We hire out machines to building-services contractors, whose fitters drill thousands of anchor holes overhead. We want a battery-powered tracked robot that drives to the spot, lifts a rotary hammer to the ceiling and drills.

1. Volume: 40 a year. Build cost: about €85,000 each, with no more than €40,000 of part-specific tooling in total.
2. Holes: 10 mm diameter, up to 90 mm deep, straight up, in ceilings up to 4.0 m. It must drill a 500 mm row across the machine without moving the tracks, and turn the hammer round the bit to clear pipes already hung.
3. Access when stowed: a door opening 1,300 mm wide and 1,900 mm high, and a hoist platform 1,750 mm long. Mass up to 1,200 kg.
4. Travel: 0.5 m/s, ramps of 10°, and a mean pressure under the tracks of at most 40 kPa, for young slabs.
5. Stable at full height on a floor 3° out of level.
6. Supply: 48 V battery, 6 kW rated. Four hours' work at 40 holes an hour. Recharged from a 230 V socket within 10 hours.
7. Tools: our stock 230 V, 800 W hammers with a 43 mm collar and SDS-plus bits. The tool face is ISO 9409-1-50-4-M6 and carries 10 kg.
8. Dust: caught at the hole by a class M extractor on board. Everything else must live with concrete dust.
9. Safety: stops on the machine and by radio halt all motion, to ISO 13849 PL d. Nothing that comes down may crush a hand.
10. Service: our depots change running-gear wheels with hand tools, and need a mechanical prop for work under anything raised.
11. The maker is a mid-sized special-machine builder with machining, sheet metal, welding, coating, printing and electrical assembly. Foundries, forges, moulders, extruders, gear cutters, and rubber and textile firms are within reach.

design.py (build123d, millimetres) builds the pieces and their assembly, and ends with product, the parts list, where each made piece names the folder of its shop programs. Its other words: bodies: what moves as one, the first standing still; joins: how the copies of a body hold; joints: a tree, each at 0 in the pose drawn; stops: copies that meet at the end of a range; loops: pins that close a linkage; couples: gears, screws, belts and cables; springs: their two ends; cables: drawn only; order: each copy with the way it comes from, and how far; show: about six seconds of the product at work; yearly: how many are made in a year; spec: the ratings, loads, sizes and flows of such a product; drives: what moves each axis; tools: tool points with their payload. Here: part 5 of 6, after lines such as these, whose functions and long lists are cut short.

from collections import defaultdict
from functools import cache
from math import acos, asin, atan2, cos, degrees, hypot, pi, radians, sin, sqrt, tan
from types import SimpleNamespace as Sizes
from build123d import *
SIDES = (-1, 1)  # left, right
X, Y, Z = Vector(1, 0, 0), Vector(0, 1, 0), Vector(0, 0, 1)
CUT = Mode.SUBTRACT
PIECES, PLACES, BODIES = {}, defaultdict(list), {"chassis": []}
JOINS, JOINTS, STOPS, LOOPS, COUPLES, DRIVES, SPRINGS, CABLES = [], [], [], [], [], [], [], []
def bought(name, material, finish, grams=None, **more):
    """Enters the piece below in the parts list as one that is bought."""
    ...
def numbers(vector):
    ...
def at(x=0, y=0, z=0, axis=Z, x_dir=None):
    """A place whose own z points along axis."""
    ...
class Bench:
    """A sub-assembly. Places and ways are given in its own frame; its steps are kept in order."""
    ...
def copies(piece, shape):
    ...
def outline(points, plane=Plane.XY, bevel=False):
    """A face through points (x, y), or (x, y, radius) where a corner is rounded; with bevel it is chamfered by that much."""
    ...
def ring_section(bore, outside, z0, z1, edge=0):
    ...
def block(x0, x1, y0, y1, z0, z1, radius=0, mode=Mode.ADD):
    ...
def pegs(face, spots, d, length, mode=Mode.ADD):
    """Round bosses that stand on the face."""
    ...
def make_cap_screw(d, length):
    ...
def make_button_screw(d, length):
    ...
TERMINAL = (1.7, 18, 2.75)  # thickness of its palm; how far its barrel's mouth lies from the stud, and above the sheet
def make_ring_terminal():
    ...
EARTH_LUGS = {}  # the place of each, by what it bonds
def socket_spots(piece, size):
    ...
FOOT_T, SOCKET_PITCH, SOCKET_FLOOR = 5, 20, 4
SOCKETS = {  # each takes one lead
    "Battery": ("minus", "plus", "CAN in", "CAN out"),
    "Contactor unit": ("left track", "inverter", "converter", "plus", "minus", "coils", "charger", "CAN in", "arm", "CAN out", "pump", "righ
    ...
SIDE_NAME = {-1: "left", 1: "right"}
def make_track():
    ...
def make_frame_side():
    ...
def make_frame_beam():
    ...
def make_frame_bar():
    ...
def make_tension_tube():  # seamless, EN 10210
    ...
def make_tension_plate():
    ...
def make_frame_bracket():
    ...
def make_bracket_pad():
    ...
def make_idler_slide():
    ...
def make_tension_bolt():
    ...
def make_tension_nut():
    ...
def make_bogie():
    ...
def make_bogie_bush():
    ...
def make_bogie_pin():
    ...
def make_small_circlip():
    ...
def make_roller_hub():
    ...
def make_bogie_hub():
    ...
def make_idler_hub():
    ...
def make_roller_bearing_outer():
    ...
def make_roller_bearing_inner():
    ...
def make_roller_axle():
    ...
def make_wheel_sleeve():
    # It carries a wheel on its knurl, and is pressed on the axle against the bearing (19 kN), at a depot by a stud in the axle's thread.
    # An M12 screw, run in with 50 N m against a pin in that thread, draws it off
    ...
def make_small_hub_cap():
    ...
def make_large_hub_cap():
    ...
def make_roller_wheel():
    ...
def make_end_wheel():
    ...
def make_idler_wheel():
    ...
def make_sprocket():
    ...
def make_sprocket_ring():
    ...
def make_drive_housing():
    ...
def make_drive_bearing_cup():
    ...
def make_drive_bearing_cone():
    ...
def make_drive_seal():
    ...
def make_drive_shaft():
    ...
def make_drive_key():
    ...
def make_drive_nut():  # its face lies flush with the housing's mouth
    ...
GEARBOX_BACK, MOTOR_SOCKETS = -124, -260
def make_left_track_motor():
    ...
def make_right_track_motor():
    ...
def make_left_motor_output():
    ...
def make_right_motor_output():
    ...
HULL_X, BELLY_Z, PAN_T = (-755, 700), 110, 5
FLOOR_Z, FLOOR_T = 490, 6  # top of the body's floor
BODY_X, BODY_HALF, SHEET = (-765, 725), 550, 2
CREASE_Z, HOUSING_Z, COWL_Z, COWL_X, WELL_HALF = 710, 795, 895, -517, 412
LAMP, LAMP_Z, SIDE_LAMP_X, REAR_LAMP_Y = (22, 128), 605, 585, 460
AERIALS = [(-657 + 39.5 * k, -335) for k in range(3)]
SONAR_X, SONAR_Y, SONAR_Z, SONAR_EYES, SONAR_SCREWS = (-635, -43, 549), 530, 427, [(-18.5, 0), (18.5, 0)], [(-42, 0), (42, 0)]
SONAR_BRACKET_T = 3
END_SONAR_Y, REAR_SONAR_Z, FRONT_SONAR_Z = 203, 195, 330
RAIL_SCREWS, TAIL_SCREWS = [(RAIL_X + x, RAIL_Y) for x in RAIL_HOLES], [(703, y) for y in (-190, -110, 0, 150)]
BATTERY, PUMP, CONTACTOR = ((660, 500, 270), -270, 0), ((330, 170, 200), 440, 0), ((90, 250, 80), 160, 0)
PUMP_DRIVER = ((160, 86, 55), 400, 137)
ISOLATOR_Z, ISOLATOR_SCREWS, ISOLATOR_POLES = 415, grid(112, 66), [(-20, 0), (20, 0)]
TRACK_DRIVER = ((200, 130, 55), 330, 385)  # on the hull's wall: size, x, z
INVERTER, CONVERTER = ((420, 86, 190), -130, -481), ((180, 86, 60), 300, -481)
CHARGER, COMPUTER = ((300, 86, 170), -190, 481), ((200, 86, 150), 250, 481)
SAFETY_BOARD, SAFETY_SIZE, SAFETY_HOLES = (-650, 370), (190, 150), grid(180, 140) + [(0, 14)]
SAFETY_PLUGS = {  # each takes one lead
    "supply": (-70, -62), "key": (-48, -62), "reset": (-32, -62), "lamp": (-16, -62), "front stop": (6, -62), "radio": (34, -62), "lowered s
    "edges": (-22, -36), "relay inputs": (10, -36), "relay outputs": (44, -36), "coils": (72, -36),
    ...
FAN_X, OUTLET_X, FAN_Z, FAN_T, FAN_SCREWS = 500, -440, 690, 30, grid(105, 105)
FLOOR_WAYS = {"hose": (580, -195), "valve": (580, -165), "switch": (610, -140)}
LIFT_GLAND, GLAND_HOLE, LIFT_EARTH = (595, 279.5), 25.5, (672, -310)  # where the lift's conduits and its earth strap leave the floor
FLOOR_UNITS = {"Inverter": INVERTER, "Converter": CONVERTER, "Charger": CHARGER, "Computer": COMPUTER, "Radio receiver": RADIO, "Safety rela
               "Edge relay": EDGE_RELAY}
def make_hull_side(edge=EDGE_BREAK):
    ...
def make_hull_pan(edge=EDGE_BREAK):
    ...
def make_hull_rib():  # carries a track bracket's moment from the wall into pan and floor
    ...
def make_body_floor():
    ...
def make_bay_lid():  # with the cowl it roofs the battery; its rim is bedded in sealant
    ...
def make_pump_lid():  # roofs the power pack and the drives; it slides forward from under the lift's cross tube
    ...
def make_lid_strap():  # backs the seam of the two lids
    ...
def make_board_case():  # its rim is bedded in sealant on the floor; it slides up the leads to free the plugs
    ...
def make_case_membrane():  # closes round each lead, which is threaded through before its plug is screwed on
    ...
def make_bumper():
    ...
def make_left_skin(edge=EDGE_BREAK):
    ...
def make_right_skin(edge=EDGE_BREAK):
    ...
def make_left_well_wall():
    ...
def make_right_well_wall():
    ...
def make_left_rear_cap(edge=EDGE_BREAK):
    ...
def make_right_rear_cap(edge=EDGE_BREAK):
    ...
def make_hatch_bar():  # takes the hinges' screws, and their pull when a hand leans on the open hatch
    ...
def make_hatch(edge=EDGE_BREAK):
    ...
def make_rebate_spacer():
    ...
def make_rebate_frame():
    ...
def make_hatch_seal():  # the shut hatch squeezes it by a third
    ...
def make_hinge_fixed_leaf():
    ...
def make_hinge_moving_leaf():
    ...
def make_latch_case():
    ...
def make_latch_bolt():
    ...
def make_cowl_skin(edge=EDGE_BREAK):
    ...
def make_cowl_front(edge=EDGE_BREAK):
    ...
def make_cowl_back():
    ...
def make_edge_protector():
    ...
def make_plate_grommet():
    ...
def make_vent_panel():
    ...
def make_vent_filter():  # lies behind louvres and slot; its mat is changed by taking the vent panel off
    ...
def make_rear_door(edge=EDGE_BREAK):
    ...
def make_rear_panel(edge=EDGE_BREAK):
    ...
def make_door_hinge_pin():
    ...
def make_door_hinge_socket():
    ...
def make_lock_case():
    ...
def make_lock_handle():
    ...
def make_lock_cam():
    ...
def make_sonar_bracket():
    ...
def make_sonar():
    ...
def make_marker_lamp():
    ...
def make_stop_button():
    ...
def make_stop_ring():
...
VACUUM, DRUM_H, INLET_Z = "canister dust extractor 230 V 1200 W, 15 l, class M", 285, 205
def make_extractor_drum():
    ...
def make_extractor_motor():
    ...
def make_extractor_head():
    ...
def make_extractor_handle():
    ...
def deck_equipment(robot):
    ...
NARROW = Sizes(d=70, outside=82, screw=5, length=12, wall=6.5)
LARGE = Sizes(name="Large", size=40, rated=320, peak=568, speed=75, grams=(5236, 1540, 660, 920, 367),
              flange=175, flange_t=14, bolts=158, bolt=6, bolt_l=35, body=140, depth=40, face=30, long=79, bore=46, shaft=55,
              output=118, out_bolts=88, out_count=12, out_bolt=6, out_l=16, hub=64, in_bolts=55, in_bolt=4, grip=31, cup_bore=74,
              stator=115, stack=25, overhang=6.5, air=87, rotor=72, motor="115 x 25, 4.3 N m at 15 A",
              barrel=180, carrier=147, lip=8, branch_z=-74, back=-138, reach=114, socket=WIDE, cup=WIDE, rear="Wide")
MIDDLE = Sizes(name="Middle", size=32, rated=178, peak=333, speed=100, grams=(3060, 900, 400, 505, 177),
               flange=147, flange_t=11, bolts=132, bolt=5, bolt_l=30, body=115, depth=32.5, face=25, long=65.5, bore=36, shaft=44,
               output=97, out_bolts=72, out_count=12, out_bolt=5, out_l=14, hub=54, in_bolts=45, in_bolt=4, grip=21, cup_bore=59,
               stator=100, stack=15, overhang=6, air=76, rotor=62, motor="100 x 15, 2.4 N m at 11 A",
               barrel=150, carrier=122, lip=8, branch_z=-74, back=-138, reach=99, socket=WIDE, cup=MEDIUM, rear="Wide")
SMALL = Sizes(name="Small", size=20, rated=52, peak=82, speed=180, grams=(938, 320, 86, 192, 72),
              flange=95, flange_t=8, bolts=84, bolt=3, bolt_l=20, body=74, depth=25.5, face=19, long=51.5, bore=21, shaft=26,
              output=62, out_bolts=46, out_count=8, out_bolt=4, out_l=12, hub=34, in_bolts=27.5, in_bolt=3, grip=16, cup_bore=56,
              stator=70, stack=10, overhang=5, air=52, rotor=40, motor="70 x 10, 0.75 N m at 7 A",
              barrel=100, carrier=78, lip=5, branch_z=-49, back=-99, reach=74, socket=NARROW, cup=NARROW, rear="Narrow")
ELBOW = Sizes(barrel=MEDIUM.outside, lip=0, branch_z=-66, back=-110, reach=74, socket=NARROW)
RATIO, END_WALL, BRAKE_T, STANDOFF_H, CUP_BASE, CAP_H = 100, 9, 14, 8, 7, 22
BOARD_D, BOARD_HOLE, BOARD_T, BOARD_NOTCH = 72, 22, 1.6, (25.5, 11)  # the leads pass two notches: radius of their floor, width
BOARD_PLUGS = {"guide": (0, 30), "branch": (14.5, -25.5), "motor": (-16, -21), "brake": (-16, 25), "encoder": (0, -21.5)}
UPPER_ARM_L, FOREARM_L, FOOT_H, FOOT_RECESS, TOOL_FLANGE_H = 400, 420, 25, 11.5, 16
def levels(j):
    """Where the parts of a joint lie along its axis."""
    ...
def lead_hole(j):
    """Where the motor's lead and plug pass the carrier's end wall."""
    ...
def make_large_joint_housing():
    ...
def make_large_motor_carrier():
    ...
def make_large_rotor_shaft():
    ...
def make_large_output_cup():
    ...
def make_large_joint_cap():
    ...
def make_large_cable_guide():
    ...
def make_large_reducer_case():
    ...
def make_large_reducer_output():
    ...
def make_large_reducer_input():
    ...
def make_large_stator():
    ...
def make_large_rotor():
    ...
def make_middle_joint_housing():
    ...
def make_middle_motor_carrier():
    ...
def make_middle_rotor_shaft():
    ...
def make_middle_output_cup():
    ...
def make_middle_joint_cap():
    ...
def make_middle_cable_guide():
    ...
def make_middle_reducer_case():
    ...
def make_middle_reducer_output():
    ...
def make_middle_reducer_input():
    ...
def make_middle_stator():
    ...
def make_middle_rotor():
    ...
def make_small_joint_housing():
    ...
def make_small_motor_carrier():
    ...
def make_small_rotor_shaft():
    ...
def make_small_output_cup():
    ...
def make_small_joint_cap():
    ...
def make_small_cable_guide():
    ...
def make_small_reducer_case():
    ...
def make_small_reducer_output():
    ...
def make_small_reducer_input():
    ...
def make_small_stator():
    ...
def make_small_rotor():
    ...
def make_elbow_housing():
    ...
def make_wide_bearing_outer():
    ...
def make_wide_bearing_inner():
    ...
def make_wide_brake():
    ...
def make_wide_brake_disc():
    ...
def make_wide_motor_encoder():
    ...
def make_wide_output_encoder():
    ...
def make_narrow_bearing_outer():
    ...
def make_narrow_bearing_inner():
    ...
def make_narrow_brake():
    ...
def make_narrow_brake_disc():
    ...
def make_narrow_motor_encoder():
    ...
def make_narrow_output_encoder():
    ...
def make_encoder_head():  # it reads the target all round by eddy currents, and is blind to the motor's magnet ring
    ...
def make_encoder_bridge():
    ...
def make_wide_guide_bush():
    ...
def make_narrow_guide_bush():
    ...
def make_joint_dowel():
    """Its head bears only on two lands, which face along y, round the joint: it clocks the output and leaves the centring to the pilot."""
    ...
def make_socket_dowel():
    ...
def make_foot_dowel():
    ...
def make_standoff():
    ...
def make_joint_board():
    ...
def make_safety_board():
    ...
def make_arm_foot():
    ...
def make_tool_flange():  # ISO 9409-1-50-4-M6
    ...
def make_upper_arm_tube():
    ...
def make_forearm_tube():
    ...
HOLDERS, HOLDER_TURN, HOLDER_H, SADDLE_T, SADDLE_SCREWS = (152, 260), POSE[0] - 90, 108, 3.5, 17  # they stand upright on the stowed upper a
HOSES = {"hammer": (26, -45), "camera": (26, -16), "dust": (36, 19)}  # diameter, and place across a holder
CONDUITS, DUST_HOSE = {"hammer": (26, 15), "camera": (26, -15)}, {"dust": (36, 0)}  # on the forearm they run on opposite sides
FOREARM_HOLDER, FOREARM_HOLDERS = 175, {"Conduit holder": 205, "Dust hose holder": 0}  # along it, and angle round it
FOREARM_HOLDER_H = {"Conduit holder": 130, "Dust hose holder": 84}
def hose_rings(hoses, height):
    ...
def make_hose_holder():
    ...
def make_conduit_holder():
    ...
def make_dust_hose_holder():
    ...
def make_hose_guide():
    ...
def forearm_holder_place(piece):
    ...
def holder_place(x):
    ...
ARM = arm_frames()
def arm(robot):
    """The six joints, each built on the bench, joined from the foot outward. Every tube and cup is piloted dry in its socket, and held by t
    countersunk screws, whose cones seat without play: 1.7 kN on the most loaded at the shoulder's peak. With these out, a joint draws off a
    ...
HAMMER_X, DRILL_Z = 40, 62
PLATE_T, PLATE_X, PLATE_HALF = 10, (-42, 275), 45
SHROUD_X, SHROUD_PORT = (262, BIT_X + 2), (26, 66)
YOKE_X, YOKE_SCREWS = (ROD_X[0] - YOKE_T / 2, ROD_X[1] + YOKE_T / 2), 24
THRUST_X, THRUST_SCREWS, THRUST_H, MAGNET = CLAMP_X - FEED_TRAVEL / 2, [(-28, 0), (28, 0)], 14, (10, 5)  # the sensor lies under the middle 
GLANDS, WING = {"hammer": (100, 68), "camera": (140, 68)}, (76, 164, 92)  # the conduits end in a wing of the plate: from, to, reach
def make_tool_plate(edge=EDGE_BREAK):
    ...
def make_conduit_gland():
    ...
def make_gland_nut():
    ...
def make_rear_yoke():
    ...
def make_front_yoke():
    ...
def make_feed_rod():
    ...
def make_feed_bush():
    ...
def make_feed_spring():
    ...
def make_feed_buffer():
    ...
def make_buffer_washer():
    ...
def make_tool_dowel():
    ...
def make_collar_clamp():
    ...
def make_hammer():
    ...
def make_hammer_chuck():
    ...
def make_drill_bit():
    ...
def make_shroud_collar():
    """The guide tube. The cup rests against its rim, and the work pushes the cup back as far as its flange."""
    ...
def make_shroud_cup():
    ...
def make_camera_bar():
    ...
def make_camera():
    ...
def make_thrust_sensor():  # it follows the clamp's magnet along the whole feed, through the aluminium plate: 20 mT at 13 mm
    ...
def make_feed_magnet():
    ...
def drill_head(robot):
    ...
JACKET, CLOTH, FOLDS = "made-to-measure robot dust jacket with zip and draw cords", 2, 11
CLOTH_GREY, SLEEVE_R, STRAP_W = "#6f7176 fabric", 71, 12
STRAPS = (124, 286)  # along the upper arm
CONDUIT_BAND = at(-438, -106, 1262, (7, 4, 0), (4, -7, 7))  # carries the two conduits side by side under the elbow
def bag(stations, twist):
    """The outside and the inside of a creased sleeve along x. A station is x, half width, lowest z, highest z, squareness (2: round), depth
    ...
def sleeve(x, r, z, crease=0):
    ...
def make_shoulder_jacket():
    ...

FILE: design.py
@bought(JACKET + ", upper arm", "fabric", CLOTH_GREY)
def make_upper_arm_jacket():
    z, end = LARGE.branch_z, UPPER_ARM_L
    front, back = ([sleeve(x + s * (STRAP_W / 2 + 1), SLEEVE_R, z) for s in SIDES] for x in STRAPS)
    outside, inside = bag([(-106, 24, -140, -12, 2.5, 0), (-98, 52, -163, -3, 4, 1.5), (-72, 82, -170, -2, 5, 2), (-35, 101, -171, -2, 5, 2), (0, 105, -171, -2, 5, 2),
                           (35, 101, -171, -2, 5, 2), (72, 88, -170, -2, 4.5, 2), (100, 79, -158, -2, 2.7, 2), *front, (170, 75, -150, -4, 2, 3),
                           (240, 75, -150, -4, 2, 3), *back, (end - 84, 75, -156, -2, 2.6, 2), (end - 58, 77, -170, -2, 4.5, 2), (end - 28, 85, -171, -2, 5, 2),
                           (end, 88, -170, -2, 5, 2), (end + 30, 83, -169, -2, 5, 2), (end + 58, 67, -167, -2, 5, 2), (end + 79, 42, -161, -3, 4, 1.5),
                           (end + 87, 22, -140, -12, 2.5, 0)], 0.012)
    with BuildPart() as jacket:
        add(outside)
        add(inside, mode=CUT)
        for x, j in ((0, LARGE), (end, MIDDLE)):
            pegs(at(x, 0, -30), [(0, 0)], j.barrel, 40, CUT)
        for x in HOLDERS:
            pegs(ARM.j2.inverse() * holder_place(x) * at(0, 60, 0, Y), [(0, 0)], 28, 30, CUT)
    return jacket.part


@bought(JACKET + ", forearm", "fabric", CLOTH_GREY)
def make_forearm_jacket():
    z, tight, end = ELBOW.branch_z, NARROW.d / 2 + CLOTH + 0.05, FOREARM_L - SMALL.reach - 4
    outside, inside = bag([(-86, 22, -30, 18, 2.5, 0), (-78, 44, -75, 22, 3, 1), (-58, 66, -130, 23, 3, 2), (-28, 81, -141, 23, 3.2, 2), (5, 85, -142, 23, 3.2, 2),
                           (40, 77, -140, 23, 3.2, 2), (82, 62, -130, 20, 2.6, 2), sleeve(125, 58, z, 3), sleeve(180, 54, z, 3), sleeve(240, 51, z, 3),
                           sleeve(end - 40, 47, z, 2), sleeve(end - 20, tight, z), sleeve(end, tight, z)], 0.015)
    with BuildPart() as jacket:
        add(outside)
        add(inside, mode=CUT)
        pegs(at(z=6), [(0, 0)], MIDDLE.flange + 4, 40, CUT)
        block(end - 5, end + 5, -50, 50, z - 50, z + 50, mode=CUT)
        for piece in FOREARM_HOLDERS:
            pegs(ARM.elbow.inverse() * forearm_holder_place(piece) * at(0, 38, 0, Y), [(0, 0)], 28, 30, CUT)
    return jacket.part


@bought("hook-and-loop strap 12 x 500 with a loop buckle and press studs", "fabric", "#26282b fabric")
def make_jacket_strap():
    with BuildPart() as strap:
        revolve(ring_section(2 * SLEEVE_R + 0.2, 2 * SLEEVE_R + 4, -STRAP_W / 2, STRAP_W / 2))
        block(-SLEEVE_R - 6, -SLEEVE_R - 0.5, -14, 14, -STRAP_W / 2 - 1, STRAP_W / 2 + 1, 2)
        block(-SLEEVE_R - 6, -SLEEVE_R - 4, -10, 10, 2 - STRAP_W / 2, STRAP_W / 2 - 2, mode=CUT)
        for turn in (120, 150, 210):  # press studs
            pegs(Rot(0, 0, turn) * at(SLEEVE_R + 1, axis=X), [(0, 0)], 9, 3.5)
    return strap.part


@bought(JACKET + ", sewn-on hook-and-loop band for two conduits", "fabric", "#26282b fabric")
def make_conduit_band():
    with BuildPart() as band:
        extrude(outline([(0, -8), (0, 8), (-39.5, 8), (-34.6, 0), (-32.2, -8)], Plane.YZ), 1.5, both=True)
        hose_rings(CONDUITS, 0)
    return band.part


def jackets(robot):
    robot.put("Shoulder jacket", ARM.j1, body="shoulder", in_place="tied", tie=["Large motor carrier-1"])
    cloth = robot.put("Upper arm jacket", ARM.j2, body="upper arm", in_place="tied", tie=["Large joint housing-2"])
    forearm = robot.put("Forearm jacket", ARM.elbow, body="forearm", in_place="tied", tie=["Forearm tube-1"])
    robot.put("Conduit band", CONDUIT_BAND, body="forearm", in_place="tied", sew=[forearm])
    for x in STRAPS:
        robot.put("Jacket strap", holder_place(x), body="upper arm", in_place="tied", tie=[cloth])


# ======================================================================== Cables and hoses; only the three hoses on the arm show
WORLD = Location()


def cable(d, *runs, finish="black rubber", bend=3.3):
    """A cable through corners that are rounded to bend diameters, or to a radius that follows x, y, z. A run is a body, a frame, and corners in that frame."""
    way = [(body, (frame * Pos(*corner[:3])).position) for body, frame, *corners in runs for corner in corners]
    radii = [corner[3] if len(corner) > 3 else bend * d for _, _, *corners in runs for corner in corners]
    legs = [b - a for (_, a), (_, b) in zip(way, way[1:])]
    needs = [0] + [max(r * tan(radians(a.get_angle(b)) / 2), d / 4) for a, b, r in zip(legs, legs[1:], radii[1:])] + [0]
    room = [min(1, 0.97 * leg.length / (a + b)) if a + b else 1 for leg, a, b in zip(legs, needs, needs[1:])]
    through = [(*way[0], legs[0])]
    for k, (body, p) in enumerate(way[1:-1]):
        back = needs[k + 1] * min(room[k:k + 2])
        through += [(body, p - legs[k].normalized() * back, legs[k]), (body, p + legs[k + 1].normalized() * back, legs[k + 1])]
    through.append((*way[-1], legs[-1]))
    CABLES.append({"d": d, "finish": finish, "through": [[body, numbers(p), numbers(t.normalized())] for body, p, t in through]})


UNITS = {**FLOOR_UNITS, "Battery": BATTERY, "Contactor unit": CONTACTOR, "Track driver": TRACK_DRIVER, "Pump driver": PUMP_DRIVER,
         "Arm controller": CONTROLLER, "Tool switch": TOOL_SWITCH}
PUMP_TOP = BELLY_Z + PAN_T + PUMP[0][2] + 15


def plug(piece, name, out=45, copy=0):
    """The bottom of a unit's socket, and a corner that far out from it."""
    size = UNITS[piece][0]
    return [tuple((PLACES[piece][copy] * Pos(size[0] / 2 + x, *socket_spots(piece, size)[name])).position) for x in (-SOCKET_FLOOR, out)]


def board(name, z):
    """A plug of the safety board, and a corner above it."""
    x, y = SAFETY_PLUGS[name]
    spot = (SAFETY_BOARD[0] + x, SAFETY_BOARD[1] + y, FLOOR_Z + STANDOFF_H + BOARD_T + 8)
    return [spot, moved(spot, z=z)]


def moved(point, x=None, y=None, z=None):
    return tuple(old if new is None else new for old, new in zip(point, (x, y, z)))


def tail(place, depth, out):
    """The back of a device, and a corner that far behind it."""
    return [tuple((place * Pos(0, 0, -z)).position) for z in (depth, depth + out)]


def lead(d, start, *corners, end, **more):
    cable(d, ("chassis", WORLD, *start, *corners, *end[::-1]), **more)


def rising(ends, z):
    """From a socket, and then up or down to z."""
    return [*ends, moved(ends[-1], z=z)]


def to_cowl(piece, name, lane=None, over=0):
    """From a unit in a side housing, over its neighbour and forward through the cowl's back, to a lane above the hull's opening."""
    inside, out = plug(piece, name, 50)
    hop = [out, moved(out, z=over), moved(out, x=-400, z=over), moved(out, x=-460, z=FLOOR_Z + 120)] if over else [moved(out, x=-470)]
    return [inside, *hop, moved(hop[-1], x=-570), *([] if lane is None else [moved(hop[-1], x=-570, y=lane)])]


def to_hull(name, lane, z):
    """From the safety board down into the hull, to a lane over the battery."""
    return [*board(name, 565), (-600, lane, 565), (-600, lane, z)]


def on_wall(name, out, copy, z):
    """From a track driver's socket, away from the hull's wall."""
    ends = plug("Track driver", name, out, copy)
    return [*ends, moved(ends[1], y=SIDES[copy] * 215, z=z)]


def switched(name, z, out=45):
    return rising(plug("Contactor unit", name, out), z)


def power_wiring():
    """48 V from the battery through the isolator and the switching unit to the drives and converters."""
    poles = [[(HULL_X[0] + x, y, ISOLATOR_Z) for x in (72, 200)] for y, _ in ISOLATOR_POLES]
    minus = plug("Battery", "minus", 60)
    lead(11, minus, end=switched("minus", minus[0][2]))
    lead(11, rising(plug("Battery", "plus", 50), ISOLATOR_Z), end=poles[1], finish="red rubber")
    lead(11, poles[0], end=switched("plus", ISOLATOR_Z), finish="red rubber")
    for copy, s in enumerate(SIDES):
        lead(10, switched(f"{SIDE_NAME[s]} track", 380), end=on_wall("supply", 45, copy, 380))
        motor = (PLACES[f"{SIDE_NAME[s].title()} track motor"][0] * Pos(MOTOR_SOCKETS, -s * 82, -79)).position
        for d, name, out, dx, z in ((10, "motor", 90, 20, 302), (6, "encoder", 105, -20, 316)):
            lead(d, rising(plug("Track driver", name, out, copy), z), end=rising([tuple(motor + X * dx)], z))
    lead(11, switched("pump", 365), end=rising(plug("Pump driver", "supply"), 365))
    lead(11, rising(plug("Pump driver", "motor"), 345), (380, 100, 345), end=rising([(PUMP[1] - PUMP[0][0] / 2 + 40, 0, BELLY_Z + PAN_T + 172)], 345))
    lead(11, rising(to_cowl("Inverter", "supply", -170), 410), end=switched("inverter", 410))
    lead(7, rising(to_cowl("Converter", "supply", -140, 705), 430), end=switched("converter", 430))
    lead(10, rising(to_cowl("Charger", "battery", 60), 410), end=switched("charger", 410))


def bus_wiring():
    """CAN from unit to unit, Ethernet to the radio, and RS-485 from one range sensor to the next."""
    lead(6, rising(to_cowl("Computer", "CAN out", 30, 700), 400), end=rising(plug("Battery", "CAN in", 35), 400))
    lead(6, plug("Battery", "CAN out"), end=switched("CAN in", plug("Battery", "CAN out")[0][2]))
    lead(6, switched("CAN out", 395), end=on_wall("CAN in", 60, 0, 395))
    lead(6, on_wall("CAN out", 72, 0, 410), end=on_wall("CAN in", 72, 1, 410))
    lead(6, on_wall("CAN out", 60, 1, 395), end=rising(plug("Pump driver", "CAN in"), 395))
    lead(6, to_cowl("Computer", "radio", -250, 700), end=rising(plug("Radio receiver", "computer", 40), FLOOR_Z + 120))
    for k, (x, y) in enumerate(AERIALS):
        lead(3, rising(plug("Radio receiver", f"aerial {k + 1}", 20), 700), (x, y, 800), end=[(x, y, COWL_Z - 12)])

    def sonar_plug(face, t, dx):
        return tail(face * Pos(dx), t + 22, 22)

    under = FLOOR_Z - FLOOR_T - 6
    for s in SIDES:
        row = [[sonar_plug(at(x, s * SONAR_Y, SONAR_Z, s * Y), SONAR_BRACKET_T, dx) for dx in (-20, 20)] for x in SONAR_X]
        lead(4, board(f"{SIDE_NAME[s]} sonars", 590), end=rising(row[0][0], 590))
        for (_, out), (into, _) in zip(row, row[1:]):
            lead(4, rising(out, under), end=rising(into, under))
    front, back = ({(s, end): sonar_plug(at(x, s * END_SONAR_Y, z, way), t, 20 * s * end) for s in SIDES for end in SIDES}
                   for x, z, way, t in ((HULL_X[0], FRONT_SONAR_Z, -X, PAN_T), (HULL_X[1], REAR_SONAR_Z, X, 0)))
    lead(4, to_hull("end sonars", 240, 450), end=rising(front[1, 1], 450))
    for pair in (front, back):
        lead(4, pair[1, -1], end=pair[-1, -1])
    lead(4, rising(front[-1, 1], 470), end=rising(back[-1, 1], 470))


def control_wiring():
    """24 V and both channels of the stop circuit, to and from the safety board under the cowl."""
    lead(7, to_cowl("Converter", "board", 200, 705), end=board("supply", FLOOR_Z + 120))
    lead(7, to_cowl("Computer", "board", over=700), end=board("computer", FLOOR_Z + 120))
    lead(6, board("radio", 630), end=rising(plug("Radio receiver", "board", 30), 630))
    for name in SOCKETS["Safety relay"]:
        lead(6, board(f"relay {name}", 580), end=rising(plug("Safety relay", name, 32), 580))
    lead(6, board("edges", 595), end=rising(plug("Edge relay", "board", 32), 595))
    lead(6, to_hull("coils", 90, 445), end=switched("coils", 445))
    lead(4, to_hull("pump", 147, 455), end=rising(plug("Pump driver", "stop"), 455))
    for d, name, piece, z in ((4, "reset", "Reset button", 640), (4, "key", "Key switch", 648), (4, "lamp", "Power lamp", 656), (5, "front stop", "Stop button", 664)):
        device = tail(PLACES[piece][0], 42, 30)
        lead(d, board(name, z), (device[1][0], -250, z), end=device)
    for k, s in enumerate(SIDES):
        def along_housing(name, y, z):
            return [*board(f"{SIDE_NAME[s]} {name}", 625), (-548, s * y, 625), (-470, s * y, 625), (-420, s * y, z)]

        lead(4, to_hull(f"{SIDE_NAME[s]} track", s * 205, 460), end=on_wall("stop", 30, k, 460))
        lead(5, along_housing("stop", 452, 722), (570, s * 452, 722), end=tail(PLACES["Stop button"][1 + k], 42, 25))
        side_lamp, rear_lamp = (tail(place, SHEET + 8, 25) for place in PLACES["Marker lamp"][2 * k:2 * k + 2])
        lead(4, along_housing("lamps", 459, 722), (520, s * 459, 722), (side_lamp[1][0], s * 470, LAMP_Z), end=side_lamp)
        lead(4, [moved(side_lamp[0], z=LAMP_Z - 40)], moved(side_lamp[0], y=s * REAR_LAMP_Y, z=LAMP_Z - 40), (660, s * REAR_LAMP_Y, LAMP_Z), end=rear_lamp[:1])
        fan = (FAN_X - 60, s * (WELL_HALF + FAN_T / 2), 722)
        lead(4, along_housing("fan", 446, 722), end=[fan, moved(fan, x=FAN_X - 120)])
    way, switch = FLOOR_WAYS["switch"], (TAIL_SCREWS[0][0] - 12, FLOOR_WAYS["switch"][1], FLOOR_Z + 14)
    lead(4, to_hull("lowered switch", way[1], 462), (*way, 462), (*way, switch[2]), end=[switch])
    lead(4, to_hull("lowering valve", 110, 452), end=rising([(PUMP[1] - 5, 35, PUMP_TOP)], 452))


def cylinder_lines():
    """The hose, the holding valve's lead and its pull cable, along the lowest arm. The cable's handle is beside the power pack's hand release."""
    ram, hose, valve = PLACES["Cylinder barrel"][0], FLOOR_WAYS["hose"], FLOOR_WAYS["valve"]
    port, handle = (PUMP[1] - 5, -35, PUMP_TOP), (PUMP[1] + 18, -58, PUMP_TOP - 35)
    for d, start, (x, y), end in ((13, rising([port], 430), hose, (50, -20, 100)), (4, to_hull("holding valve", valve[1], 468), (valve[0], valve[1] - 3), (50, -65, 140)),
                                  (3, rising([handle], 445), (valve[0], valve[1] + 3), (66, -20, 119))):
        cable(d, ("chassis", WORLD, *start, (x, y, start[-1][2]), (x, y, FLOOR_Z + 55)), ("inner 1", scissor_frame(1, 1), (380, y, 0), (-60, y, 0)),
              ("cylinder", ram, moved(end, y=y), end))


LIFT_LOOP = ((202, 0), (162, 50), (67, 59))  # half a loop, along an arm from the pivot and away from the other arm: 450 in all, for clips that part to 365


def up_the_scissors(side):
    """A lift conduit's corners, each with its body: from the floor's gland along two whole arms and two halves, in a free loop at each change of arm, to the deck's clip."""
    x, y = LIFT_GLAND[0], side * LIFT_GLAND[1]
    first, second, third, last = (scissor(name, side) for name in CLIPS)
    over_boss = [(PASS_CLIP - 32, y, 0), (0, y, 60), (32 - PASS_CLIP, y, 0)]

    def loop(arm, node):
        return [near_pivot(arm, node, *corner, y) for corner in LIFT_LOOP]

    runs = [(first, [(END_CLIP + 100, y, 58), (END_CLIP + 34, y, 0), *over_boss, *loop(first, -1)]), (second, [*loop(second, -1)[::-1], *over_boss[::-1], *loop(second, 1)]),
            (third, [*loop(third, 1)[::-1], *loop(third, 0)]), (last, [*loop(last, 0)[::-1], (ARM_L / 2 + DECK_CLIP[0] - PIVOT_X, y, 0)])]
    return [("chassis", Vector(x, y, FLOOR_Z + 4)), ("chassis", Vector(x, y, FLOOR_Z + 18)), (first.body, Vector(x, y, FLOOR_Z + 110)),
            *[(arm.body, (arm.frame * Pos(*corner)).position) for arm, corners in runs for corner in corners],
            ("deck", Vector(moved(DECK_CLIP, y=side * (DECK_CLIP[1] - 12))))]


def in_conduit(side, dx=0, dy=0):
    """The runs of a lead that enters a lift conduit so far off its middle, and keeps its place in it."""
    way = up_the_scissors(side)
    legs = [(b - a).normalized() for (_, a), (_, b) in zip(way, way[1:])]
    points = [way[0][1] + Vector(dx, dy)]
    for (_, corner), a, b in zip(way[1:], legs, legs[1:] + legs[-1:]):
        points.append(points[-1] + a * ((corner - points[-1]).dot(a + b) / a.dot(a + b)))
    return [(body, WORLD, (*p, CONDUIT_R)) for (body, _), p in zip(way, points)]


def controller(name, out):
    return plug("Arm controller", name, out)


def through_box(dz, name, out):
    """Into the deck box, to a socket of the tool switch."""
    end, z = plug("Tool switch", name, out), DECK_Z + BOX_HOLE[1] + dz
    return [(BOX_HOLE[0], -110, z), (BOX_HOLE[0], -300, z), moved(end[1], y=-300, z=z), *end[::-1]]


def deck_wiring():
    (x, y), under = DECK_CABLE_HOLE, DECK_CLIP[2]

    def climbing(d, start, side, offset, lane, *on_deck):
        """From the hull through a gland, up the conduit, and forward under the deck in a lane."""
        runs = in_conduit(side, *offset)
        (x0, y0, *_), (x1, _, z1, _), z = runs[0][2], runs[-1][2], start[-1][2]
        cable(d, ("chassis", WORLD, *start, (x0 - 110, side * 225, z), (x0, y0, z)), *runs[1:-1], ("deck", WORLD, (x1, lane, z1), *on_deck))

    def to_controller(name, dx, dy):
        inside, out = controller(name, 70)
        return (x + dx, y + dy, under), (x + dx, y + dy, inside[2]), out, inside

    for s in SIDES:
        cable(LIFT_CONDUIT, *in_conduit(s), finish="black plastic")  # corrugated PA12, bore 17
    climbing(10, switched("arm", 436), 1, (0, -3.2), 70, *to_controller("supply", -3, 3))
    climbing(6, rising(to_cowl("Computer", "deck", 180, 700), 448), 1, (0, 5.2), 82, *to_controller("computer", 8, 12))
    climbing(4, to_hull("deck", 225, 458), 1, (5.4, 2.6), 90, *to_controller("stop", 12, 3))
    front, low = (DECK_X[0] + DECK_T / 2 + 3, 92, DECK_Z - DECK_EDGE - 8), DECK_Z - DECK_EDGE - SIDE_EDGE_H + 5
    climbing(4, rising(plug("Edge relay", "edges", 42), 453), 1, (-5.4, 2.6), front[1], (430, front[1], under - 2), (-90, front[1], under - 2),
             (-150, front[1], DECK_Z - 10), moved(front, x=front[0] + 18, z=DECK_Z - 10), moved(front, x=front[0] + 18), front)
    for s in SIDES:
        end, skirt = (DECK_X[0] + 1, s * 380, front[2] - 4), s * (DECK_HALF - 6)
        cable(3, ("deck", WORLD, end, moved(end, y=skirt, z=low), (SIDE_EDGE_X[0], skirt, low)))
    corner = (SIDE_EDGE_X[1] - 14, REAR_EDGE_L / 2 - 10, low)  # from the right edge to the rear one
    cable(3, ("deck", WORLD, moved(corner, y=DECK_HALF - SIDE_EDGE_W), corner, moved(corner, x=DECK_X[1] - SIDE_EDGE_W)))
    climbing(10, rising(to_cowl("Inverter", "mains", -195), 436), -1, (0, 0), y - 11, (x + 4, y - 11, under), (x + 4, y - 11, DECK_Z + BOX_HOLE[1] - 12), *through_box(-12, "mains", 40))
    cable(5, ("deck", WORLD, *controller("tool switch", 80), *through_box(14, "controller", 25)))
    screen, socket = (sum(BOX_X) / 2, BOX_Y[0] + SHEET + 16, DECK_Z + DISPLAY[2]), plug("Tool switch", "display", 25)
    cable(4, ("deck", WORLD, screen, moved(screen, y=-340), moved(socket[1], y=-340), *socket[::-1]))
    turbine = (EXTRACTOR[0] - 107, EXTRACTOR[1] - 107, DECK_Z + DRUM_H + 6)
    cable(8, ("deck", WORLD, turbine, (turbine[0] - 28, turbine[1] - 28, turbine[2]), (450, 60, DECK_Z + BOX_HOLE[1]), *through_box(0, "extractor", 55)))
    sensor = (DECK_X[1], *HEIGHT_SENSOR)
    cable(4, ("deck", WORLD, *controller("height sensor", 100), (x - 14, y - 6, DECK_Z + 50), (x - 14, y - 6, DECK_Z - 12), (690, sensor[1], DECK_Z - 12), moved(sensor, x=690), sensor))


def earth_wiring():
    """Inverter and charger are bonded to the chassis, and straps bond it through the left scissor arms to the deck. The mains cable's earth core goes on
    from the tool switch to the box and the deck."""
    def terminal(place, out=30):
        return [tuple((place * Pos(TERMINAL[1] + x, 0, TERMINAL[2])).position) for x in (0, out)]

    def strap(*runs):
        cable(4, *runs, finish="#8fb81e rubber")

    def earth(body, *corners):
        strap((body, WORLD, *corners))

    def round_boss(name, node, part=slice(None)):
        """From a lug, along its arm's face and round the far side of the boss."""
        arm = scissor(name, -1)
        start = terminal(bond_lug(name, node), 36)
        return arm.body, arm.frame, *[*start, *[near_pivot(arm, node, -40, away, start[0][1]) for away in (40, 16)]][part]

    for first, second, node in BONDS:
        strap(round_boss(first, node), round_boss(second, node, slice(None, None, -1)))
    foot, head = terminal(EARTH_LUGS["lift foot"], 38), terminal(EARTH_LUGS["lift head"])
    strap(("chassis", WORLD, *rising(foot, BASE_Z + 50), (PIVOT_X, -LIFT_GLAND[1], BASE_Z + 55)), round_boss("inner 1", 1, slice(1, None, -1)))
    strap(round_boss("outer 3", 1), ("deck", WORLD, *head[::-1]))
    for s, (size, x, _) in zip(SIDES, (INVERTER, CHARGER)):
        start = terminal(EARTH_LUGS[SIDE_NAME[s]])
        earth("chassis", *start, moved(start[1], z=FLOOR_Z + 45), moved(start[1], x=x - size[0] / 2, z=FLOOR_Z + 45))
    deck, box, height = terminal(EARTH_LUGS["deck"]), terminal(EARTH_LUGS["box"]), DECK_Z + BOX_HOLE[1]
    earth("deck", *box, moved(box[1], z=DECK_Z + 45), moved(box[1], x=540, y=-230, z=DECK_Z + 45), (540, -230, DECK_Z + TOOL_SWITCH[2] - TOOL_SWITCH[0][1] / 2))
    earth("deck", *deck, moved(deck[1], x=BOX_HOLE[0] + 15, z=height), (BOX_HOLE[0] + 15, -215, height), moved(box[1], x=BOX_HOLE[0] + 15, y=-280, z=DECK_Z + 12), *box[::-1])


def arm_wiring():
    """Two harnesses, one for the shoulder's joints and one from the elbow on, run from board to board: through each hollow shaft and round each carrier
    into the branch. Their plugs, 11.4 across the corners, pass the narrowest guide's bore of 12."""
    def plug_on(j, name):
        x, y = BOARD_PLUGS[name]
        return [(x, -y, levels(j).board - z) for z in (7, 26)]

    def guide(j, y=0):
        """From the board to the output."""
        end = plug_on(j, "guide")
        return [*end, moved(end[1], 0, y), (0, y, j.face + CUP_BASE + 12)]

    def to_branch(j, y=0):
        end, z, r = plug_on(j, "branch"), levels(j).board, min(j.stator / 2 + 6, j.carrier / 2) + 6
        past = [moved(end[1], 31, 0), (31, 0, z - 2), (r - 1, 0, z + 14)] if j is SMALL else [moved(end[1], r, y)]
        return [*end, *past, (r, y, j.branch_z)]

    def from_controller(name, y):
        start, entry = controller(name, 75), (a.j1 * Pos(0, y, 150)).position
        way = (HARNESS_HOLE[0], HARNESS_HOLE[1] - y)
        return "deck", WORLD, *rising(start, PEDESTAL_TOP - 55), (*way, PEDESTAL_TOP - 55), (*way, PEDESTAL_TOP + 25), (190, entry.Y, PEDESTAL_TOP + 25), tuple(entry)

    a, y = ARM, HARNESS_APART
    cable(5, from_controller("shoulder", y), ("shoulder", a.j1, *guide(LARGE, y)[::-1]))
    cable(5, ("shoulder", a.j1, *to_branch(LARGE, y)), ("upper arm", a.j2, *guide(LARGE, y)[::-1]))
    passing = [*guide(LARGE, -y)[:1:-1], *to_branch(LARGE, -y)[2:]]
    cable(5, from_controller("elbow", -y), ("shoulder", a.j1, *passing), ("upper arm", a.j2, *passing), ("upper arm", a.j3, *to_branch(MIDDLE)[::-1]))
    cable(4.5, ("upper arm", a.j3, *guide(MIDDLE)), ("forearm", a.elbow, (0, 0, ELBOW.branch_z)), ("forearm", a.j4, *to_branch(SMALL)[::-1]))
    cable(4.5, ("forearm", a.j4, *guide(SMALL)), ("wrist 1", a.j5, *to_branch(SMALL)[::-1]))
    cable(4.5, ("wrist 1", a.j5, *guide(SMALL)), ("wrist 2", a.j6, *to_branch(SMALL)[::-1]))
    for body, frame, j in (("shoulder", a.j1, LARGE), ("upper arm", a.j2, LARGE), ("upper arm", a.j3, MIDDLE), ("forearm", a.j4, SMALL), ("wrist 1", a.j5, SMALL), ("wrist 2", a.j6, SMALL)):
        z, motor, brake, x = levels(j), plug_on(j, "motor"), plug_on(j, "brake"), lead_hole(j)[0] - 4
        cable(4, (body, frame, (x, 0, z.stack - j.overhang), (x, 0, motor[1][2]), *motor[::-1]), finish="orange rubber")
        cable(2, (body, frame, (-33, -4.4, z.brake), (-33, -4.4, brake[1][2]), *brake[::-1]), finish="red rubber")
        socket, head = (0, 2 - BOARD_PLUGS["encoder"][1], z.board - BOARD_T - 1.5), (9, 15.6, z.bridge + 1)
        cable(1.5, (body, frame, head, moved(head, 12, 26), moved(socket, x=3, y=26), socket), finish="grey rubber")


def dress_pack():
    """Two conduits from their anchor glands and the dust hose, through the pedestal's guide, over the shoulder and round the elbow to the forearm's holders.
    From there each hangs in a service loop, long enough for the wrist's furthest reach and a turn round it."""
    a, top = ARM, PEDESTAL_TOP

    def held(name, *stations):
        return [("upper arm", holder_place(HOLDERS[k]), *[(HOSES[name][1], HOLDER_H, z) for z in spots]) for k, spots in stations]

    def on_forearm(piece, across):
        return "forearm", forearm_holder_place(piece), *[(across, FOREARM_HOLDER_H[piece], z) for z in (-50, 50)]

    def round_elbow(body, *stations):
        """Corners by their radius from the elbow's axis, their angle round it, and their place along it."""
        return body, a.j2, *[(UPPER_ARM_L + r * cos(radians(angle)), r * sin(radians(angle)), z) for r, angle, z in stations]

    def hose(name, *runs, **more):
        cable(HOSES[name][0], *runs, bend=5, **more)
        return CABLES[-1]["through"]

    def cable_tie(first, second):
        """Binds the two conduits together, at a point of each."""
        (body, start, along), across = first, Vector(second[1]) - Vector(first[1])
        r = HOSES["hammer"][0] / 2 + 1.5
        frame, far = at(*start, across.cross(Vector(along)).cross(across), across), across.length + r
        cable(3, (body, frame, (r, -r, 0), (far, -r, 0, r), (far, r, 0, r), (-r, r, 0, r), (-r, -r, 0, r), (r + 4, -r, 0, 2), (r + 4, -2 * r, 0)), finish="black plastic")

    def to_gland(name, *loop):
        across, gland = CONDUITS[name][1], GLANDS[name]
        return (("forearm", CONDUIT_BAND, (across, 0, -40), (across, 0, 40)), on_forearm("Conduit holder", across),
                ("forearm", WORLD, *loop[:1]), ("wrist 1", WORLD, *loop[1:]), ("tool", a.tool, (*gland, -110), (*gland, -4)))

    def guided(name):
        return GUIDE_AT[0] - 88, GUIDE_AT[1] + HOSES[name][1], top + GUIDE_H, 120

    def anchored(name):
        return "deck", WORLD, (*ANCHORS[name], ANCHOR_Z + 4), (*ANCHORS[name], ANCHOR_Z + 20), (ANCHORS[name][0], *guided(name)[1:3], 80), guided(name)

    def to_anchor(name, *start):
        cable(8, ("deck", WORLD, *start, (*ANCHORS[name], start[-1][2]), (*ANCHORS[name], ANCHOR_Z + 4)))

    both = ((0, (25,)), (1, (-25,)))
    to_anchor("hammer", *through_box(8, "hammer", 70)[::-1])
    hammer = hose("hammer", anchored("hammer"), ("shoulder", WORLD, (111, -165, 1392), (16, -198, 1526)),
                  ("upper arm", a.j2, (-60, 25, -194), (60, 32, -194)), *held("hammer", *both), round_elbow("upper arm", (80, 160, -194), (50, -120, -200), (124, -92, -184), (120, -76, -70)),
                  round_elbow("forearm", (136, -66, 20)),
                  *to_gland("hammer", (-145, 150, 1430), (-85, 270, 1350), (-75, 375, 1135), (-55, 125, 1160)))
    x, y = GLANDS["hammer"]
    cable(8, ("tool", a.tool, (x, y, -4), (x, y, 50)), ("feed", a.tool, (x - 5, 118, DRILL_Z), (HAMMER_X - 5, 118, DRILL_Z), (HAMMER_X - 5, 78, DRILL_Z)))
    to_anchor("camera", *rising(controller("drill head", 95), ANCHOR_Z - 50))
    camera = hose("camera", anchored("camera"), ("shoulder", WORLD, (128, -135, 1412), (15, -160, 1552)),
                  ("upper arm", a.j2, (-60, 52, -194), (60, 58, -194)), *held("camera", *both), round_elbow("upper arm", (70, 135, -194), (28, -70, -200), (122, -78, -184), (118, -61, -68)),
                  round_elbow("forearm", (132, -52, 32)),
                  *to_gland("camera", (-150, 165, 1410), (-100, 330, 1300), (-95, 400, 1140), (-90, 130, 1150)))
    for k in (6, 9):
        cable_tie(hammer[k], camera[k])
    x, y = GLANDS["camera"]
    cable(6, ("tool", a.tool, (x + 3, y, -4), (x + 3, y, 42), (195, y, 42), (200, 70, -150), (PLATE_X[1] - 27, 70, -100), (PLATE_X[1] - 27, 28, -100)))
    cable(3, ("tool", a.tool, (x - 4, y, -4), (x - 4, y, 32), (THRUST_X + 8, 54, 32), (THRUST_X + 8, 54, -9), (THRUST_X + 8, 9, -9)))
    inlet = (EXTRACTOR[0], EXTRACTOR[1] - DRUM_D / 2 - 10, DECK_Z + INLET_Z)
    hose("dust", ("deck", WORLD, inlet, moved(inlet, y=-90), (440, *guided("dust")[1:]), guided("dust")), ("shoulder", WORLD, (122, -100, 1420), (15, -118, 1540)),
         ("upper arm", a.j2, (-10, 130, -92), (70, 112, -110)), *held("dust", (0, (25,)), (1, (0,))))
    port = (HAMMER_X + SHROUD_X[0] + 10, -SHROUD_PORT[1], DRILL_Z + SHROUD_PORT[0])
    hose("dust", *held("dust", (1, (0, -50))), round_elbow("upper arm", (122, 90, -130), (126, 30, -164), (132, -16, -76)),
         round_elbow("forearm", (132, -10, 70), (124, 55, 93)), on_forearm("Dust hose holder", 0),
         ("forearm", WORLD, (-290, 290, 1490)), ("wrist 1", WORLD, (-290, 430, 1330), (-400, 600, 1370), (-440, 500, 1540)),
         ("tool", a.tool, moved(port, x=-110), moved(port, x=YOKE_X[0])), ("shroud", a.tool, port), finish="#e6d9c8 plastic")


# ======================================================================== The whole robot
ROBOT = Bench("robot")
WHEELS = chassis(ROBOT)

lift(ROBOT)
covers(ROBOT)
platform(ROBOT)
deck_equipment(ROBOT)
arm(ROBOT)
drill_head(ROBOT)
jackets(ROBOT)
tracks(ROBOT, WHEELS)
power_wiring()
bus_wiring()
control_wiring()
cylinder_lines()
deck_wiring()
earth_wiring()
arm_wiring()
dress_pack()

if __name__ == "__main__":
    assembly = Compound(children=[
        *copies("Hull pan", make_hull_pan()),  # Hull pan
        *copies("Hull side", make_hull_side()),  # Hull side
        *copies("Hull rib", make_hull_rib()),  # Hull rib
        *copies("Body floor", make_body_floor()),  # Body floor
        *copies("Bumper", make_bumper()),  # Bumper
        *copies("Rear door", make_rear_door()),  # Rear door
        *copies("Door hinge pin", make_door_hinge_pin()),  # Door hinge pin
        *copies("Door hinge socket", make_door_hinge_socket()),  # Door hinge socket
        *copies("Plate grommet", make_plate_grommet()),  # Plate grommet
        *copies("Ring terminal", make_ring_terminal()),  # Ring terminal
        *copies("Lock case", make_lock_case()),  # Lock case
        *copies("Lock handle", make_lock_handle()),  # Lock handle
        *copies("Lock cam", make_lock_cam()),  # Lock cam
        *copies("Rear panel", make_rear_panel()),  # Rear panel
        *copies("Sonar", make_sonar()),  # Sonar
        *copies("Sonar bracket", make_sonar_bracket()),  # Sonar bracket
        *copies("Frame side", make_frame_side()),  # Frame side
        *copies("Frame beam", make_frame_beam()),  # Frame beam
        *copies("Frame bar", make_frame_bar()),  # Frame bar
        *copies("Tension tube", make_tension_tube()),  # Tension tube
        *copies("Tension plate", make_tension_plate()),  # Tension plate
        *copies("Frame bracket", make_frame_bracket()),  # Frame bracket
        *copies("Bracket pad", make_bracket_pad()),  # Bracket pad
        *copies("Roller hub", make_roller_hub()),  # Roller hub
        *copies("Roller bearing outer", make_roller_bearing_outer()),  # Roller bearing outer
        *copies("Roller bearing inner", make_roller_bearing_inner()),  # Roller bearing inner
        *copies("Roller axle", make_roller_axle()),  # Roller axle
        *copies("Wheel sleeve", make_wheel_sleeve()),  # Wheel sleeve
        *copies("End wheel", make_end_wheel()),  # End wheel
        *copies("Large hub cap", make_large_hub_cap()),  # Large hub cap
        *copies("Roller wheel", make_roller_wheel()),  # Roller wheel
        *copies("Small hub cap", make_small_hub_cap()),  # Small hub cap
        *copies("Bogie", make_bogie()),  # Bogie
        *copies("Bogie bush", make_bogie_bush()),  # Bogie bush
        *copies("Bogie hub", make_bogie_hub()),  # Bogie hub
        *copies("Bogie pin", make_bogie_pin()),  # Bogie pin
        *copies("Small circlip", make_small_circlip()),  # Small circlip
        *copies("Idler slide", make_idler_slide()),  # Idler slide
        *copies("Idler hub", make_idler_hub()),  # Idler hub
        *copies("Idler wheel", make_idler_wheel()),  # Idler wheel
        *copies("Tension bolt", make_tension_bolt()),  # Tension bolt
        *copies("Tension nut", make_tension_nut()),  # Tension nut
        *copies("Drive housing", make_drive_housing()),  # Drive housing
        *copies("Drive bearing cup", make_drive_bearing_cup()),  # Drive bearing cup
        *copies("Drive bearing cone", make_drive_bearing_cone()),  # Drive bearing cone
        *copies("Drive seal", make_drive_seal()),  # Drive seal
        *copies("Drive shaft", make_drive_shaft()),  # Drive shaft
        *copies("Drive nut", make_drive_nut()),  # Drive nut
        *copies("Drive key", make_drive_key()),  # Drive key
        *copies("Left track motor", make_left_track_motor()),  # Left track motor
        *copies("Left motor output", make_left_motor_output()),  # Left motor output
        *copies("Sprocket", make_sprocket()),  # Sprocket
        *copies("Sprocket ring", make_sprocket_ring()),  # Sprocket ring
        *copies("Track driver", make_track_driver()),  # Track driver
        *copies("Right track motor", make_right_track_motor()),  # Right track motor
        *copies("Right motor output", make_right_motor_output()),  # Right motor output
        *copies("Battery", make_battery()),  # Battery
        *copies("Power pack", make_power_pack()),  # Power pack
        *copies("Contactor unit", make_contactor_unit()),  # Contactor unit
        *copies("Pump driver", make_pump_driver()),  # Pump driver
        *copies("Isolator", make_isolator()),  # Isolator
        *copies("Bay lid", make_bay_lid()),  # Bay lid
        *copies("Pump lid", make_pump_lid()),  # Pump lid
        *copies("Lid strap", make_lid_strap()),  # Lid strap
        *copies("Board case", make_board_case()),  # Board case
        *copies("Case membrane", make_case_membrane()),  # Case membrane
        *copies("Inverter", make_inverter()),  # Inverter
        *copies("Converter", make_converter()),  # Converter
        *copies("Charger", make_charger()),  # Charger
        *copies("Computer", make_computer()),  # Computer
        *copies("Radio receiver", make_radio_receiver()),  # Radio receiver
        *copies("Safety relay", make_safety_relay()),  # Safety relay
        *copies("Edge relay", make_edge_relay()),  # Edge relay
        *copies("Standoff", make_standoff()),  # Standoff
        *copies("Safety board", make_safety_board()),  # Safety board
        *copies("Lift tube", make_lift_tube()),  # Lift tube
        *copies("Cross tube", make_cross_tube()),  # Cross tube
        *copies("Cylinder lug", make_cylinder_lug()),  # Cylinder lug
        *copies("Scissor arm", make_scissor_arm()),  # Scissor arm
        *copies("Lift arm", make_lift_arm()),  # Lift arm
        *copies("Arm cap", make_arm_cap()),  # Arm cap
        *copies("Lift socket", make_lift_socket()),  # Lift socket
        *copies("Switch flag", make_switch_flag()),  # Switch flag
        *copies("Conduit clip", make_conduit_clip()),  # Conduit clip
        *copies("Lift gland", make_lift_gland()),  # Lift gland
        *copies("Clip tab", make_clip_tab()),  # Clip tab
        *copies("Trunnion socket", make_trunnion_socket()),  # Trunnion socket
        *copies("Trunnion", make_trunnion()),  # Trunnion
        *copies("Long trunnion", make_long_trunnion()),  # Long trunnion
        *copies("Thrust washer", make_thrust_washer()),  # Thrust washer
        *copies("Arm boss", make_arm_boss()),  # Arm boss
        *copies("Long bush", make_long_bush()),  # Long bush
        *copies("Support washer", make_support_washer()),  # Support washer
        *copies("Trunnion circlip", make_trunnion_circlip()),  # Trunnion circlip
        *copies("Cylinder barrel", make_cylinder_barrel()),  # Cylinder barrel
        *copies("Cylinder rod", make_cylinder_rod()),  # Cylinder rod
        *copies("Cylinder pin", make_cylinder_pin()),  # Cylinder pin
        *copies("Large circlip", make_large_circlip()),  # Large circlip
        *copies("Collar pin", make_collar_pin()),  # Collar pin
        *copies("Guide roller", make_guide_roller()),  # Guide roller
        *copies("Short bush", make_short_bush()),  # Short bush
        *copies("Lift rail", make_lift_rail()),  # Lift rail
        *copies("Pivot boss", make_pivot_boss()),  # Pivot boss
        *copies("Rest post", make_rest_post()),  # Rest post
        *copies("Rest pad", make_rest_pad()),  # Rest pad
        *copies("Tail plate", make_tail_plate()),  # Tail plate
        *copies("Lowered switch", make_lowered_switch()),  # Lowered switch
        *copies("Prop pin", make_prop_pin()),  # Prop pin
        *copies("Cowl skin", make_cowl_skin()),  # Cowl skin
        *copies("Cowl front", make_cowl_front()),  # Cowl front
        *copies("Cowl back", make_cowl_back()),  # Cowl back
        *copies("Edge protector", make_edge_protector()),  # Edge protector
        *copies("Legend holder", make_legend_holder()),  # Legend holder
        *copies("Reset button", make_reset_button()),  # Reset button
        *copies("Panel nut", make_panel_nut()),  # Panel nut
        *copies("Stop ring", make_stop_ring()),  # Stop ring
        *copies("Stop button", make_stop_button()),  # Stop button
        *copies("Key switch", make_key_switch()),  # Key switch
        *copies("Power lamp", make_power_lamp()),  # Power lamp
        *copies("Aerial", make_aerial()),  # Aerial
        *copies("Aerial nut", make_aerial_nut()),  # Aerial nut
        *copies("Vent panel", make_vent_panel()),  # Vent panel
        *copies("Vent filter", make_vent_filter()),  # Vent filter
        *copies("Left skin", make_left_skin()),  # Left skin
        *copies("Left rear cap", make_left_rear_cap()),  # Left rear cap
        *copies("Left well wall", make_left_well_wall()),  # Left well wall
        *copies("Housing fan", make_housing_fan()),  # Housing fan
        *copies("Outlet filter", make_outlet_filter()),  # Outlet filter
        *copies("Marker lamp", make_marker_lamp()),  # Marker lamp
        *copies("Hatch", make_hatch()),  # Hatch
        *copies("Hatch bar", make_hatch_bar()),  # Hatch bar
        *copies("Rebate spacer", make_rebate_spacer()),  # Rebate spacer
        *copies("Rebate frame", make_rebate_frame()),  # Rebate frame
        *copies("Hatch seal", make_hatch_seal()),  # Hatch seal
        *copies("Latch case", make_latch_case()),  # Latch case
        *copies("Latch bolt", make_latch_bolt()),  # Latch bolt
        *copies("Hinge fixed leaf", make_hinge_fixed_leaf()),  # Hinge fixed leaf
        *copies("Hinge moving leaf", make_hinge_moving_leaf()),  # Hinge moving leaf
        *copies("Right skin", make_right_skin()),  # Right skin
        *copies("Right rear cap", make_right_rear_cap()),  # Right rear cap
        *copies("Right well wall", make_right_well_wall()),  # Right well wall
        *copies("Deck", make_deck()),  # Deck
        *copies("Deck beam", make_deck_beam()),  # Deck beam
        *copies("Deck bar", make_deck_bar()),  # Deck bar
        *copies("Safety edge", make_safety_edge()),  # Safety edge
        *copies("Side edge", make_side_edge()),  # Side edge
        *copies("Rear edge", make_rear_edge()),  # Rear edge
        *copies("Deck grommet", make_deck_grommet()),  # Deck grommet
        *copies("Height sensor", make_height_sensor()),  # Height sensor
        *copies("Pedestal base", make_pedestal_base()),  # Pedestal base
        *copies("Pedestal post", make_pedestal_post()),  # Pedestal post
        *copies("Pedestal rail", make_pedestal_rail()),  # Pedestal rail
        *copies("Pedestal tie", make_pedestal_tie()),  # Pedestal tie
        *copies("Pedestal top", make_pedestal_top()),  # Pedestal top
        *copies("Anchor bracket", make_anchor_bracket()),  # Anchor bracket
        *copies("Anchor gland", make_anchor_gland()),  # Anchor gland
        *copies("Hose guide", make_hose_guide()),  # Hose guide
        *copies("Arm upright", make_arm_upright()),  # Arm upright
        *copies("Arm gusset", make_arm_gusset()),  # Arm gusset
        *copies("Prism", make_prism()),  # Prism
        *copies("Arm controller", make_arm_controller()),  # Arm controller
        *copies("Controller grille", make_controller_grille()),  # Controller grille
        *copies("Box shell", make_box_shell()),  # Box shell
        *copies("Box end", make_box_end()),  # Box end
        *copies("Box rail", make_box_rail()),  # Box rail
        *copies("Box grommet", make_box_grommet()),  # Box grommet
        *copies("Tool switch", make_tool_switch()),  # Tool switch
        *copies("Box cover", make_box_cover()),  # Box cover
        *copies("Display", make_display()),  # Display
        *copies("Extractor drum", make_extractor_drum()),  # Extractor drum
        *copies("Extractor motor", make_extractor_motor()),  # Extractor motor
        *copies("Extractor head", make_extractor_head()),  # Extractor head
        *copies("Extractor handle", make_extractor_handle()),  # Extractor handle
        *copies("Large reducer case", make_large_reducer_case()),  # Large reducer case
        *copies("Large reducer output", make_large_reducer_output()),  # Large reducer output
        *copies("Large reducer input", make_large_reducer_input()),  # Large reducer input
        *copies("Large rotor shaft", make_large_rotor_shaft()),  # Large rotor shaft
        *copies("Large rotor", make_large_rotor()),  # Large rotor
        *copies("Wide bearing outer", make_wide_bearing_outer()),  # Wide bearing outer
        *copies("Wide bearing inner", make_wide_bearing_inner()),  # Wide bearing inner
        *copies("Large motor carrier", make_large_motor_carrier()),  # Large motor carrier
        *copies("Large stator", make_large_stator()),  # Large stator
        *copies("Wide brake", make_wide_brake()),  # Wide brake
        *copies("Wide brake disc", make_wide_brake_disc()),  # Wide brake disc
        *copies("Wide motor encoder", make_wide_motor_encoder()),  # Wide motor encoder
        *copies("Joint board", make_joint_board()),  # Joint board
        *copies("Large joint housing", make_large_joint_housing()),  # Large joint housing
        *copies("Joint dowel", make_joint_dowel()),  # Joint dowel
        *copies("Socket dowel", make_socket_dowel()),  # Socket dowel
        *copies("Arm foot", make_arm_foot()),  # Arm foot
        *copies("Large cable guide", make_large_cable_guide()),  # Large cable guide
        *copies("Wide output encoder", make_wide_output_encoder()),  # Wide output encoder
        *copies("Encoder bridge", make_encoder_bridge()),  # Encoder bridge
        *copies("Wide guide bush", make_wide_guide_bush()),  # Wide guide bush
        *copies("Encoder head", make_encoder_head()),  # Encoder head
        *copies("Large joint cap", make_large_joint_cap()),  # Large joint cap
        *copies("Foot dowel", make_foot_dowel()),  # Foot dowel
        *copies("Large output cup", make_large_output_cup()),  # Large output cup
        *copies("Upper arm tube", make_upper_arm_tube()),  # Upper arm tube
        *copies("Hose holder", make_hose_holder()),  # Hose holder
        *copies("Middle reducer case", make_middle_reducer_case()),  # Middle reducer case
        *copies("Middle reducer output", make_middle_reducer_output()),  # Middle reducer output
        *copies("Middle reducer input", make_middle_reducer_input()),  # Middle reducer input
        *copies("Middle rotor shaft", make_middle_rotor_shaft()),  # Middle rotor shaft
        *copies("Middle rotor", make_middle_rotor()),  # Middle rotor
        *copies("Middle motor carrier", make_middle_motor_carrier()),  # Middle motor carrier
        *copies("Middle stator", make_middle_stator()),  # Middle stator
        *copies("Middle joint housing", make_middle_joint_housing()),  # Middle joint housing
        *copies("Middle output cup", make_middle_output_cup()),  # Middle output cup
        *copies("Middle cable guide", make_middle_cable_guide()),  # Middle cable guide
        *copies("Middle joint cap", make_middle_joint_cap()),  # Middle joint cap
        *copies("Elbow housing", make_elbow_housing()),  # Elbow housing
        *copies("Small joint cap", make_small_joint_cap()),  # Small joint cap
        *copies("Forearm tube", make_forearm_tube()),  # Forearm tube
        *copies("Conduit holder", make_conduit_holder()),  # Conduit holder
        *copies("Dust hose holder", make_dust_hose_holder()),  # Dust hose holder
        *copies("Small reducer case", make_small_reducer_case()),  # Small reducer case
        *copies("Small reducer output", make_small_reducer_output()),  # Small reducer output
        *copies("Small reducer input", make_small_reducer_input()),  # Small reducer input
        *copies("Small rotor shaft", make_small_rotor_shaft()),  # Small rotor shaft
        *copies("Small rotor", make_small_rotor()),  # Small rotor
        *copies("Narrow bearing outer", make_narrow_bearing_outer()),  # Narrow bearing outer
        *copies("Narrow bearing inner", make_narrow_bearing_inner()),  # Narrow bearing inner
        *copies("Small motor carrier", make_small_motor_carrier()),  # Small motor carrier
        *copies("Small stator", make_small_stator()),  # Small stator
        *copies("Narrow brake", make_narrow_brake()),  # Narrow brake
        *copies("Narrow brake disc", make_narrow_brake_disc()),  # Narrow brake disc
        *copies("Narrow motor encoder", make_narrow_motor_encoder()),  # Narrow motor encoder
        *copies("Small joint housing", make_small_joint_housing()),  # Small joint housing
        *copies("Small output cup", make_small_output_cup()),  # Small output cup
        *copies("Small cable guide", make_small_cable_guide()),  # Small cable guide
        *copies("Narrow output encoder", make_narrow_output_encoder()),  # Narrow output encoder
        *copies("Narrow guide bush", make_narrow_guide_bush()),  # Narrow guide bush
        *copies("Tool flange", make_tool_flange()),  # Tool flange
        *copies("Foot grommet", make_foot_grommet()),  # Foot grommet
        *copies("Tool plate", make_tool_plate()),  # Tool plate
        *copies("Tool dowel", make_tool_dowel()),  # Tool dowel
        *copies("Conduit gland", make_conduit_gland()),  # Conduit gland
        *copies("Gland nut", make_gland_nut()),  # Gland nut
        *copies("Thrust sensor", make_thrust_sensor()),  # Thrust sensor
        *copies("Feed magnet", make_feed_magnet()),  # Feed magnet
        *copies("Camera bar", make_camera_bar()),  # Camera bar
        *copies("Camera", make_camera()),  # Camera
        *copies("Hammer", make_hammer()),  # Hammer
        *copies("Hammer chuck", make_hammer_chuck()),  # Hammer chuck
        *copies("Drill bit", make_drill_bit()),  # Drill bit
        *copies("Collar clamp", make_collar_clamp()),  # Collar clamp
        *copies("Feed bush", make_feed_bush()),  # Feed bush
        *copies("Feed rod", make_feed_rod()),  # Feed rod
        *copies("Buffer washer", make_buffer_washer()),  # Buffer washer
        *copies("Feed buffer", make_feed_buffer()),  # Feed buffer
        *copies("Feed spring", make_feed_spring()),  # Feed spring
        *copies("Rear yoke", make_rear_yoke()),  # Rear yoke
        *copies("Front yoke", make_front_yoke()),  # Front yoke
        *copies("Shroud collar", make_shroud_collar()),  # Shroud collar
        *copies("Shroud cup", make_shroud_cup()),  # Shroud cup
        *copies("Shoulder jacket", make_shoulder_jacket()),  # Shoulder jacket
        *copies("Upper arm jacket", make_upper_arm_jacket()),  # Upper arm jacket
        *copies("Forearm jacket", make_forearm_jacket()),  # Forearm jacket
        *copies("Conduit band", make_conduit_band()),  # Conduit band
        *copies("Jacket strap", make_jacket_strap()),  # Jacket strap
        *copies("Track", make_track()),  # Track
        *copies("Button screw M3x6", make_button_screw(3, 6)),  # Button screw M3x6
        *copies("Button screw M3x8", make_button_screw(3, 8)),  # Button screw M3x8
        *copies("Button screw M4x6", make_button_screw(4, 6)),  # Button screw M4x6
        *copies("Button screw M4x8", make_button_screw(4, 8)),  # Button screw M4x8
        *copies("Button screw M4x12", make_button_screw(4, 12)),  # Button screw M4x12
        *copies("Button screw M4x16", make_button_screw(4, 16)),  # Button screw M4x16
        *copies("Button screw M5x8", make_button_screw(5, 8)),  # Button screw M5x8
        *copies("Button screw M5x10", make_button_screw(5, 10)),  # Button screw M5x10
        *copies("Button screw M5x16", make_button_screw(5, 16)),  # Button screw M5x16
        *copies("Button screw M5x20", make_button_screw(5, 20)),  # Button screw M5x20
        *copies("Button screw M6x10", make_button_screw(6, 10)),  # Button screw M6x10
        *copies("Button screw M6x12", make_button_screw(6, 12)),  # Button screw M6x12
        *copies("Cap screw M3x12", make_cap_screw(3, 12)),  # Cap screw M3x12
        *copies("Cap screw M3x20", make_cap_screw(3, 20)),  # Cap screw M3x20
        *copies("Cap screw M4x12", make_cap_screw(4, 12)),  # Cap screw M4x12
        *copies("Cap screw M4x25", make_cap_screw(4, 25)),  # Cap screw M4x25
        *copies("Cap screw M4x35", make_cap_screw(4, 35)),  # Cap screw M4x35
